We need a small swivel snap hook for the end of dog leads, and the same one should do for bag straps. Our lead makers sew 19 mm (3/4 in) webbing, up to 2 mm thick, and they want a hook that the webbing folds straight onto. Owners will clip it to whatever ring is on the collar or bag, so allow for ring bars up to 8 mm thick. It has to open with the thumb of the hand that holds it, with no more than 10 N, and shut by itself. The strap mustn't wind up when the dog circles.

Plan on a steady working pull of 300 N, in line with the strap, with nothing left bent afterwards. It isn't for climbing or lifting. It'll see rain, mud, frost and hot cars, say -20 to 60 °C, though not life on a boat. Buyers expect a bright, silver-coloured metal finish, and it should stay that way through ordinary wet walks. Keep it under 85 mm long and under 40 g, or it bangs about under a small dog's chin.

We expect to sell 500,000 a year. I'd like it to cost us no more than about 45 cents, finished and assembled. How it's made, and by whom, is up to you.

# The design

**What the dog and the thumb ask for**

Three loads matter. The dog pulls 300 N from the ring to the webbing. The thumb gives at most 10 N. The ring also knocks sideways against whatever closes the hook, and that must not open it. The fixed sizes are 19 mm webbing and an 8 mm ring bar.

For the closure I compare a hinged gate with a sliding bolt. A gate swings into the hook, so an 8 mm bar passing a 3 mm gate needs at least 11 mm of room there. It also needs a pivot pin, and somebody has to rivet it. A bolt draws back out of the way and needs no pivot. A ring pressing on its side only pushes it against the wall of its bore. I take the bolt, in a barrel behind the hook, with a thumb tab on top.

The material follows from cost and mass. Acetal, at about 65 MPa, is too weak for a hook this slim. Brass in the same shape weighs 35 × 8.5/6.6 = 45 g, over the limit. It could be slimmed, but bore and slot would still be machined half a million times a year. Zinc alloy No. 3, die cast, gives hook, barrel and swivel stem in one shot. It softens above about 95 °C, so lying slack in a 60 °C car won't hurt it.

**The hook**

The gap from the barrel's mouth to the hook's tip is 10 mm, and 9.5 mm remains between the shut bolt and the bottom of the hook. The ring settles at the front of the bend, 5.4 mm below the barrel's axis, so the bottom of the hook is in bending. The middle of that section lies 9.8 mm below the ring: 300 × 9.8 = 2.9 N·m. I make it 7.2 mm deep and 6.9 mm thick there. With a section modulus of 37 mm³ that is 79 MPa, plus 8 MPa of plain tension. The tight inner curve raises the bending part by about 1.4, so I count on 120 MPa. Zinc yields near 200 MPa, which puts permanent bending at about 500 N. The section shrinks to a 5 mm round tip, where there is no pull.

**Bolt, spring and thumb**

The bolt is a 4.4 mm pin in a 4.7 mm bore. A 2.1 mm rib rises from it through a 2.4 mm slot to the tab. The slot is little more than half the pin's width, so the pin can't lift out, and the rib keeps it from turning. The hook's tip is the forward stop. The slot's end, 16 mm behind the mouth, stops the rib after 10 mm, with the nose flush with the mouth.

The spring is 0.4 mm stainless wire, 4.4 mm outside, with 12 active coils and 26 mm free length. Its rate is 70,000 × 0.4⁴ / (8 × 4³ × 12) = 0.29 N/mm. Fitted at 17.1 mm it pushes with 2.6 N; at 7.1 mm, fully open, with 5.5 N. Solid length is 6.0 mm, so 1.1 mm is spare. The wire sees about 880 MPa, or 1,000 MPa on the inside of its coils. That is about half its strength, so the spring maker has to preset it.

The thumb pulls about 8 mm above the axis and tries to cock the pin. With 14 mm of it in the bore when shut, and the pin bearing on the slot's edges at the mouth, the useful guide length is about 12.5 mm. At a friction of 0.15 the thumb needs 2.6 / (1 − 0.15 × 16/12.5) = 3.2 N to start. Run dry, at 0.45, it needs about 6 N. Half the guided length would jam when dry. Another 10 mm of pin would be smoother still, but the barrel grows with it and the hook passes 85 mm. So the pin is 24 mm long and the bore 31 mm deep: 24 for the open pin and 7 for the spring.

**Getting a straight bolt past its own hook**

The tip sits on the bore's axis, 10 mm from the mouth, and the bolt is 26 mm long with its spring spigot. It can't go in. Neither can the die's core pin or the drill. A bore open at the rear would need a plug, and that plug would carry the swivel and the whole 300 N.

Instead I cast the hook leaning aside, about 6.3 mm at the tip. Less half the tip and half the pin, that leaves 6.3 − 2.5 − 2.2 = 1.6 mm beside the bolt, and about as much die steel beside the core pin. When spring and bolt are in, the hook is pressed into line at 80 °C. Bent only at its root, it would turn some 23° in under 9 mm and stretch its skin by more than 15 %; cold zinc bears about 10 %. I therefore spread the lean over all nine spans of the hook, which brings the strain down to about 4 %. That is an estimate to be tested, but ductile nickel should follow it, so the hook can be plated before it is set.

**A swivel without a rivet**

Behind the barrel stand a 10.6 mm collar, a 6 mm stem and an 8.3 mm head, all cast with it. The eye must get over that head and stay. Heading the stem afterwards means spreading zinc from 6 to 8.3 mm, which risks cracking it, and the webbing bar stands in the punch's way. A separate rivet is another piece to buy and fit.

So the eye's hub is cast with a lozenge-shaped hole that passes 8.5 mm. It slips over the head at 100 °C, and jaws press it shut to 6.3 mm. The head then overlaps the hub by 1.0 mm on each pressed side. The two lands together are about 14 mm²: 300/14 = 21 MPa. The hub is 6.7 mm long on a 7.2 mm stem, so it has 0.5 mm of end play. Pressing strains the hub more than setting strains the hook, so body and eye are plated together afterwards. The lozenge's open corners let the bath through.

The window is 19.3 mm wide at the webbing bar. The bar is 4.6 by 4.2 mm with rounded edges. Even if its corners gave no help, it would see about 110 MPa from webbing spread across it.

**Making and assembling it**

Body, eye and bolt are hot-chamber die castings, trimmed and tumbled. The body needs slides for bore and slot, and its bore is drilled clear. The eye needs one slide for its hole. The bolt comes from two plain halves. All get copper, then nickel, about 30 micrometres together on the outside. The spring comes from a spring maker.

The order is: eye over the head, hub pressed shut, the pair plated; spring into the bore with a dab of grease; bolt in tail first, rib in the slot; bolt held back while the hook is pressed into line; bolt released. It is now trapped, and there is no screw or rivet.

**Against the brief**

- Webbing, 19 mm: met, narrowly, for webbing of true width. The window is 19.3 mm at the bar and still 19.1 mm wide 2 mm in front of it. The webbing's edges ride on the corner radii. The lead makers have yet to say how wide theirs can run; above 19.1 mm the window must grow. Its 2 mm thickness has nearly 8 mm between bar and head.
- Ring bar, 8 mm: met, with a gap of 10 mm at the tip, slightly less toward the hook's root, and 9.5 mm inside.
- Pull, 300 N: met by calculation for the short pulls of a walk, at 120 MPa in the hook and less elsewhere, against a yield near 200 MPa at room temperature. Samples are to be pulled to 450 N. Zinc creeps under heavy steady load, so a pull held for hours is to be tested, and this is no hook for hanging things up for months. The steady pull is thus not shown yet: creep at 120 MPa and 60 °C has to be worked out from the alloy's data, and the hook's bottom deepened if it would stay bent.
- Thumb, 10 N: met by calculation with a clean bore, to be tested with mud in it. It takes 3.2 N to start and about 6 N fully open when greased, and about 8 N fully open when dry. At a friction of 0.6 it would need 11 N to start. If mud does that, pin and barrel must grow by 5 mm, which gives 2.6 / (1 − 0.6 × 16/17.5) = 5.8 N and stays within 85 mm. The spring shuts it.
- Free swivel: it turns all the way round with no stop; how easily it turns under a hard pull is to be tested. The head has no overlap over the lozenge's two corners; only the pressed sides carry.
- Length, 85 mm: met, at about 76 mm with the swivel pulled out.
- Mass, 40 g: met, at about 35 g.
- Weather, -20 to 60 °C, and finish: to be tested. Zinc takes knocks less well in frost. The deep bore stays nearly bare and depends on its grease, and the plating is thin inside the swivel. If samples corrode, the plating must be thickened and the bore passivated; if they break in frost, the hook must be thickened.
- Cost, 45 cents: not costed. Zinc casting, four pieces and joints made by pressing all serve it, but quotes for 500,000 a year have to settle it before tools are ordered.

Some weak spots remain. The bore's core pin is slender, about 4.2 mm by 31 mm. The hook's root is the thickest metal and may be porous inside. The eye's gate leaves a small scar on its front face. The bolt's nose only butts against the tip, with no socket, so the bolt closes the hook but is not rated to carry the dog.

design.py (build123d, millimetres) builds the pieces and their assembly, and ends with product, the parts list, where each made piece names the folder of its shop programs. Its other words: bodies: what moves as one, the first standing still; joints: a tree, each at 0 in the pose drawn; stops: copies that meet at the end of a range; springs: their two ends; order: each copy with the way it comes from, and how far; show: about six seconds of the product at work; stands: false if it is held, hung or bolted down; set: formed after fitting; carries: the load of its use; yearly: how many are made in a year; spec: the ratings, loads, sizes and flows of such a product.

FILE: design.py
"""Swivel bolt snap for 3/4 in webbing. The castings have their origin at the barrel's mouth, with X toward the hook."""
from math import cos, hypot, radians, tan

from build123d import *


DRAFT, INSIDE_R = 1.5, 0.4

# Barrel, collar and swivel stem
BARREL_D, BARREL_L, MOUTH_CROWN = 8, 29, 1
BARREL_T = 8.6  # a little thicker across, so that the bolt can't spread the slot
COLLAR_D, COLLAR_L, COLLAR_R, FACE_DRAFT = 10.6, 3.1, 0.6, 3
STEM_D, STEM_L, NECK_R = 6, 7.2, 0.2  # stem inside the hub
HEAD_D, HEAD_L, HEAD_R = 8.3, 3.2, 0.7
BORE_D, BORE_L, DRILL_POINT = 4.7, 31, 118
SLOT_W, SLOT_R = 2.4, 0.8

# Hook: it grows from the barrel's underside through oval sections to a round tip on the bore's axis
ROOT_L, GAP, TIP_D, TIP_R = 17, 10, 5, 0.4
HOOK = [  # inner edge (x, z), outer edge (x, z), crest from the inner edge, thickness
    ((0, -0.3), (-14.9, -4.1), 1.1, 8.5),
    ((1.4, -7.1), (-5.7, -10.8), 2.5, 6.9),
    ((2.9, -9.1), (-2.8, -13.7), 2.6, 6.8),
    ((5.4, -10.9), (1.8, -17), 2.6, 6.8),
    ((8.9, -11.7), (8.9, -18.9), 2.6, 6.9),
    ((11.6, -10.7), (15.6, -16.4), 2.7, 6.5),
    ((13.3, -8.7), (19.7, -10.6), 2.8, 5.9),
    ((13.9, -5.4), (19.4, -2.7), 2.8, 5.4),
    ((12.9, -3.3), (15.8, 1.1), 2.6, 5.2),
    ((GAP, -TIP_D / 2), (GAP, TIP_D / 2), TIP_D / 2, TIP_D),
]
BOTTOM = 4  # the hook's lowest section
# As cast, the hook leans aside: it lets the bolt in, and leaves 1.5 mm of die steel beside the bore's core pin. The lean
# is spread over its whole length, so that setting it stretches the skin under 4%, which warm zinc and ductile nickel bear
LEAN = [4.2, 2.4, 3.3, 4.3, 3.6, 3.4, 4.3, 2.5, 1]  # degrees from each section to the next

# Eye
WINDOW_W, WINDOW_L, WINDOW_R, EYE_TAPER = 19.5, 11.5, 0.8, 5.5  # for 19 mm (3/4 in) webbing
END_BAR_W, SIDE_BAR_W, CORNER_R, BAR_R = 4.6, 4.2, 3, 2
BAR_T = 4.2
HUB_L, HUB_R, DOME_R, BLEND_R = 6.7, 0.8, 200, 0.8
# The hub is cast wide enough to pass the head, and is then pressed shut round the stem.
# Each outline is a lozenge: thickness, radius of its crests, angle of its ramps, radius of its ends
HUB = (10.6, 10, 26, 1.5)
HOLE = (6.3, 3.1, 25, 0.4)
CAST_HUB, CAST_HOLE = (13.3, 8, 39, 1.5), (9.1, 3, 34, 0.8)

# Bolt
STROKE, BOLT_D, BOLT_R = 10, 4.4, 0.4
BOLT_L, TAIL_R, SPIGOT_D, SPIGOT_L = 24, 0.2, 3.2, 2  # a tail long enough not to cock under the thumb, and a spigot for the spring
RIB_BACK, RIB_L, RIB_R = -6, 5.1, 0.7
TAB_FRONT, TAB_BACK, TAB_FLAT = -0.8, -10.7, 3.5
TAB_UNDER, TAB_NOSE, TAB_TOP = 4.8, 6.6, 9.1
TAB_NOSE_R, TAB_BACK_R, TAB_CORNER_R, TAB_R = 1.5, 1.6, 0.8, 0.7
RIB_T, TAB_T = 2.1, 4.5

# Spring
SPRING_D, WIRE_D, COILS, SPRING_FREE = 4.4, 0.4, 12, 26

WORKING_PULL = 300  # newtons

# Places that follow from the sizes
COLLAR_BACK = -BARREL_L - COLLAR_L
HEAD_SEAT = COLLAR_BACK - STEM_L
HEAD_END = HEAD_SEAT - HEAD_L
HUB_FRONT = COLLAR_BACK - (STEM_L - HUB_L) / 2
HUB_BACK = HUB_FRONT - HUB_L
WINDOW_BACK = HUB_BACK - WINDOW_L
BOLT_TAIL = GAP - BOLT_L
SLOT_L = STROKE - RIB_BACK
POINT_SLOPE = tan(radians(90 - DRILL_POINT / 2))
SPRING_SEAT = -BORE_L - (BORE_D - SPRING_D) / 2 * POINT_SLOPE
SPRING_FITTED = BOLT_TAIL - SPRING_SEAT
AXIS_HEIGHT = -HOOK[BOTTOM][1][1]
RING_SEAT = max(inner for inner, *_ in HOOK)


def leaning(k):
    """Where section k of the hook lies as cast: each span before it is turned as by a sideways push on the tip."""
    centres = [(Vector(a[0], 0, a[1]) + Vector(b[0], 0, b[1])) / 2 for a, b, *_ in HOOK]
    place = Location()
    for start, end, angle in zip(centres, centres[1:], LEAN[:k]):
        pivot = (start + end) / 2
        axis = (centres[-1] - pivot).cross(Vector(0, 1, 0))
        place *= Pos(pivot) * Location((0, 0, 0), axis, angle) * Pos(-pivot)
    return place


def oval(inner, outer, crest, thickness):
    """A section of the hook: two half ellipses that meet at its crest."""
    a, b = Vector(inner[0], 0, inner[1]), Vector(outer[0], 0, outer[1])
    middle, half = a + (b - a).normalized() * crest, Vector(0, thickness / 2, 0)
    return Face(Wire([
        Edge.make_bezier(middle + side, 2 * end - middle + side, 2 * end - middle - side, middle - side, weights=[3, 1, 1, 3])
        for end, side in ((a, half), (b, -half))]))


def make_shank_and_hook(as_cast=False):
    """Head, stem, collar, barrel and hook, still solid."""
    r, crown = BARREL_D / 2, tan(radians(FACE_DRAFT))
    cone = (COLLAR_D - STEM_D) / 2 * crown
    with BuildPart() as body:
        with BuildSketch():  # barrel, with its crowned mouth
            with BuildLine():
                mouth = EllipticalCenterArc((-MOUTH_CROWN, 0), MOUTH_CROWN, r, arc_size=90)
                Polyline(mouth @ 1, (-BARREL_L - 1, r), (-BARREL_L - 1, 0), mouth @ 0)
            make_face()
        revolve(axis=Axis.X)
        slope = r / (ROOT_L - MOUTH_CROWN)
        split(bisect_by=Plane((-MOUTH_CROWN, 0, 0), z_dir=(-slope, 0, 1)))  # slanted seat for the hook's root
        scale(by=(1, BARREL_T / BARREL_D, 1), about=(0, 0, 0))
        with BuildSketch():  # collar, stem and head
            Polygon(
                (-BARREL_L, 0), (-BARREL_L, STEM_D / 2), (-BARREL_L - cone, COLLAR_D / 2), (COLLAR_BACK + cone, COLLAR_D / 2),
                (COLLAR_BACK, STEM_D / 2), (HEAD_SEAT, STEM_D / 2), (HEAD_SEAT, HEAD_D / 2),
                (HEAD_END + HEAD_D / 2 * crown, HEAD_D / 2), (HEAD_END, 0), align=None)
            fillet(vertices().group_by(Axis.Y)[-1], COLLAR_R)
            for x, y, radius in ((COLLAR_BACK, STEM_D, INSIDE_R), (HEAD_SEAT, STEM_D, NECK_R), (HEAD_END, HEAD_D, HEAD_R)):
                fillet(vertices().sort_by_distance((x, y / 2))[0], radius)
        revolve(axis=Axis.X)
        fillet(edges(Select.NEW), INSIDE_R)
        # The hook flows out of the slanted seat
        reach = 1 / hypot(1 / MOUTH_CROWN, slope / r)
        root = oval((reach - MOUTH_CROWN, reach * slope), (-ROOT_L, -r), reach * hypot(1, slope), BARREL_T)
        loft([root, *(leaning(k) * oval(*row) if as_cast else oval(*row) for k, row in enumerate(HOOK))])
        fillet(faces().filter_by(GeomType.PLANE).sort_by(Axis.X)[-1].edges(), TIP_R)
    return body.part


def make_bore():
    """The blind bore for bolt and spring, which ends in the drill's point."""
    with BuildPart() as bore:
        with BuildSketch():
            Polygon((1, 0), (1, BORE_D / 2), (-BORE_L, BORE_D / 2), (-BORE_L - BORE_D / 2 * POINT_SLOPE, 0), align=None)
        revolve(axis=Axis.X)
    return bore.part


def make_slot(height=BARREL_D):
    """The slot for the bolt's rib: open at the mouth, and its end stops the stroke."""
    with BuildPart() as slot:
        with BuildSketch():
            with Locations((-SLOT_L, 0)):
                RectangleRounded(SLOT_L + 1, SLOT_W, SLOT_R, align=(Align.MIN, Align.CENTER))
        extrude(amount=height)
    return slot.part


def make_body(as_cast=False):
    """The hook is set onto the bore's axis when spring and bolt are in."""
    with BuildPart() as body:
        add(make_shank_and_hook(as_cast))
        add([make_bore(), make_slot()], mode=Mode.SUBTRACT)
    return body.part


def lozenge(thickness, crest_r, angle, end_r):
    """An outline of the hub or its hole: two crests, and four ramps that run toward the side bars."""
    apex = thickness / 2 + crest_r * (1 / cos(radians(angle)) - 1)
    end = apex / tan(radians(angle))
    with BuildSketch() as outline:
        Polygon((apex, 0), (0, end), (-apex, 0), (0, -end), align=None)
        fillet(vertices().group_by(Axis.Y)[1], crest_r)
        fillet([v for v in vertices() if abs(v.X) < end_r], end_r)
    return outline.sketch


def make_hole(sizes, length=HUB_L):
    """The hub's hole for the stem, which widens toward the collar."""
    with BuildPart() as hole:
        with BuildSketch(Plane.YZ.offset(HUB_BACK)):
            add(lozenge(*sizes))
        extrude(amount=length)
        draft(faces().filter_by(Plane.YZ, reverse=True), Plane.YZ.offset(HUB_BACK), -DRAFT)
    return hole.part


def make_eye(hub=HUB, hole=HOLE):
    taper = tan(radians(EYE_TAPER))
    with BuildPart() as bridge:  # two ramps up to the hub; its back is the flat seat for the head
        with BuildSketch(Plane.YZ.offset(HUB_BACK)):
            add(lozenge(*hub))
        extrude(amount=HUB_L + 1)
        fillet(faces().sort_by(Axis.X)[0].edges(), HUB_R)
    with BuildPart() as eye:
        with BuildSketch(Plane.XZ):  # webbing bar and side bars, round the window
            for end, side, radius, mode in ((END_BAR_W, SIDE_BAR_W, CORNER_R, Mode.ADD), (0, 0, WINDOW_R, Mode.SUBTRACT)):
                with BuildSketch(mode=mode):
                    half = [(x, WINDOW_W / 2 + side - (x - WINDOW_BACK) * taper) for x in (WINDOW_BACK - end, -BARREL_L)]
                    Polygon(*[(x, -z) for x, z in half], *half[::-1], align=None)
                    fillet(vertices().group_by(Axis.X)[0], radius)
        extrude(amount=BAR_T / 2, both=True)
        fillet([e for f in faces().filter_by(Plane.XZ) for e in f.edges() if e.center().X < HUB_FRONT], BAR_R)
        add(bridge.part)
        fillet([e for e in edges(Select.NEW) if e.center().X < HUB_FRONT], BLEND_R)
        with Locations((HUB_FRONT - DOME_R, 0, 0)):  # bridge and bars end in one face, which swells toward the collar
            Sphere(DOME_R, rotation=(0, 0, 180), mode=Mode.INTERSECT)
        fillet(faces().sort_by(Axis.X)[-1].edges(), HUB_R)
        add(make_hole(hole), mode=Mode.SUBTRACT)
    return eye.part


def make_bolt():
    with BuildPart() as bolt:
        with BuildSketch(Plane.XZ):  # thumb tab
            with BuildLine():
                side = Polyline(
                    (TAB_FRONT, TAB_NOSE), (TAB_FRONT, TAB_UNDER), (TAB_BACK, TAB_UNDER),
                    (TAB_BACK, TAB_TOP), (TAB_BACK + TAB_FLAT, TAB_TOP))
                TangentArc(side @ 1, side @ 0, tangent=(1, 0))
            make_face()
            for z, radius in ((TAB_UNDER, TAB_CORNER_R), (TAB_NOSE, TAB_NOSE_R)):
                fillet(vertices().sort_by_distance((TAB_FRONT, z))[0], radius)
        extrude(amount=TAB_T / 2, both=True, taper=DRAFT)
        fillet([f.edges().sort_by(Axis.X)[0] for f in faces().filter_by(Plane.XZ)], TAB_BACK_R)  # its back is well rounded
        fillet([e for f in faces().filter_by(Plane.XZ) for e in f.edges().sort_by(Axis.X)[1:]], TAB_R)
        with BuildSketch():  # rib
            with Locations((RIB_BACK, 0)):
                RectangleRounded(RIB_L, RIB_T, RIB_R, align=(Align.MIN, Align.CENTER))
        extrude(amount=TAB_UNDER + TAB_CORNER_R)
        fillet(edges(Select.NEW), INSIDE_R)
        with BuildSketch():  # pin and spigot
            with Locations((GAP, 0)):
                Rectangle(BOLT_L, BOLT_D / 2, align=(Align.MAX, Align.MIN))
                Rectangle(BOLT_L + SPIGOT_L, SPIGOT_D / 2, align=(Align.MAX, Align.MIN))
            for x, y, radius in ((GAP, BOLT_D, BOLT_R), (BOLT_TAIL, BOLT_D, TAIL_R), (BOLT_TAIL - SPIGOT_L, SPIGOT_D, BOLT_R)):
                fillet(vertices().sort_by_distance((x, y / 2))[0], radius)
        revolve(axis=Axis.X)
    return bolt.part


def make_spring():
    with BuildPart() as spring:  # the room that its coils take as fitted
        with BuildSketch():
            Circle(SPRING_D / 2)
            Circle(SPRING_D / 2 - WIRE_D, mode=Mode.SUBTRACT)
        extrude(amount=SPRING_FITTED)
    return spring.part


if __name__ == "__main__":
    assembly = Compound(children=[
        Location((0, 0, AXIS_HEIGHT)) * make_body(),  # Body-1
        Location((0, 0, AXIS_HEIGHT)) * make_eye(),  # Eye-1
        Location((0, 0, AXIS_HEIGHT)) * make_bolt(),  # Bolt-1
        Location((SPRING_SEAT, 0, AXIS_HEIGHT), (0, 90, 0)) * make_spring(),  # Spring-1
    ])

product = {
    "name": "Swivel bolt snap for a dog lead",
    "yearly": 500000,
    "pieces": {  # the castings are zinc alloy No. 3, with nickel over copper
        "Body": {"folder": "body", "material": "zinc", "finish": "nickel", "set": True},  # its hook is pressed into line
        "Eye": {"folder": "eye", "material": "zinc", "finish": "nickel", "set": True},  # its hub is pressed shut; it is then plated on the body
        "Bolt": {"folder": "bolt", "material": "zinc", "finish": "nickel"},
        "Spring": {"folder": "spring", "material": "stainless steel 304", "finish": "stainless steel"},
    },
    "bodies": {"body": ["Body-1", "Spring-1"], "eye": ["Eye-1"], "bolt": ["Bolt-1"]},
    "joints": [
        {"name": "swivel", "type": "hinge", "on": "body", "moves": "eye", "at": [HUB_BACK + HUB_L / 2, 0, AXIS_HEIGHT], "axis": [1, 0, 0]},  # it also has end play on the stem
        {"name": "open", "type": "slide", "on": "body", "moves": "bolt", "at": [0, 0, AXIS_HEIGHT], "axis": [-1, 0, 0], "range": [0, STROKE]},
    ],
    "stops": [
        {"joint": "open", "at": 0, "between": ["Bolt-1", "Body-1"]},  # the nose on the hook's tip
        {"joint": "open", "at": STROKE, "between": ["Bolt-1", "Body-1"]},  # the rib on the slot's end
    ],
    "springs": [{"copy": "Spring-1", "from": ["body", [SPRING_SEAT, 0, AXIS_HEIGHT]], "to": ["bolt", [BOLT_TAIL, 0, AXIS_HEIGHT]]}],
    "order": [
        {"put": ["Body-1"]},
        {"put": ["Eye-1"], "from": [-1, 0, 0], "travel": 20},  # bare, over the head; its hub is pressed shut, and the two are plated as one
        {"put": ["Spring-1"], "from": [1, 0, 0], "travel": 55},  # past the leaning hook, with a dab of grease for the bore
        {"put": ["Bolt-1"], "from": [1, 0, 0], "travel": 40},  # it is held back while the hook is pressed into line
    ],
    "show": [
        {"move": {"open": STROKE}, "seconds": 1.2},
        {"move": {"open": 0}, "seconds": 0.4},
        {"move": {"swivel": 360}, "seconds": 2.8},
        {"move": {"open": STROKE}, "seconds": 1.2},
        {"move": {"open": 0}, "seconds": 0.4},
    ],
    "stands": False,  # it is held, or hangs on its webbing
    "carries": [{"on": ["Body-1"], "newtons": WORKING_PULL, "way": [1, 0, 0]}],
    "spec": {
        "size": [75, None, 33],
        "grams": 35,
        "use": "outdoor",
        "celsius": [-20, 60],
        "loads": [  # the ring in the hook's bend, and the webbing on its bar
            {"on": "Body-1", "newtons": WORKING_PULL, "way": [1, 0, 0], "at": [RING_SEAT[0], 0, AXIS_HEIGHT + RING_SEAT[1]]},
            {"on": "Eye-1", "newtons": WORKING_PULL, "way": [-1, 0, 0], "at": [WINDOW_BACK, 0, AXIS_HEIGHT]},
        ],
    },
}
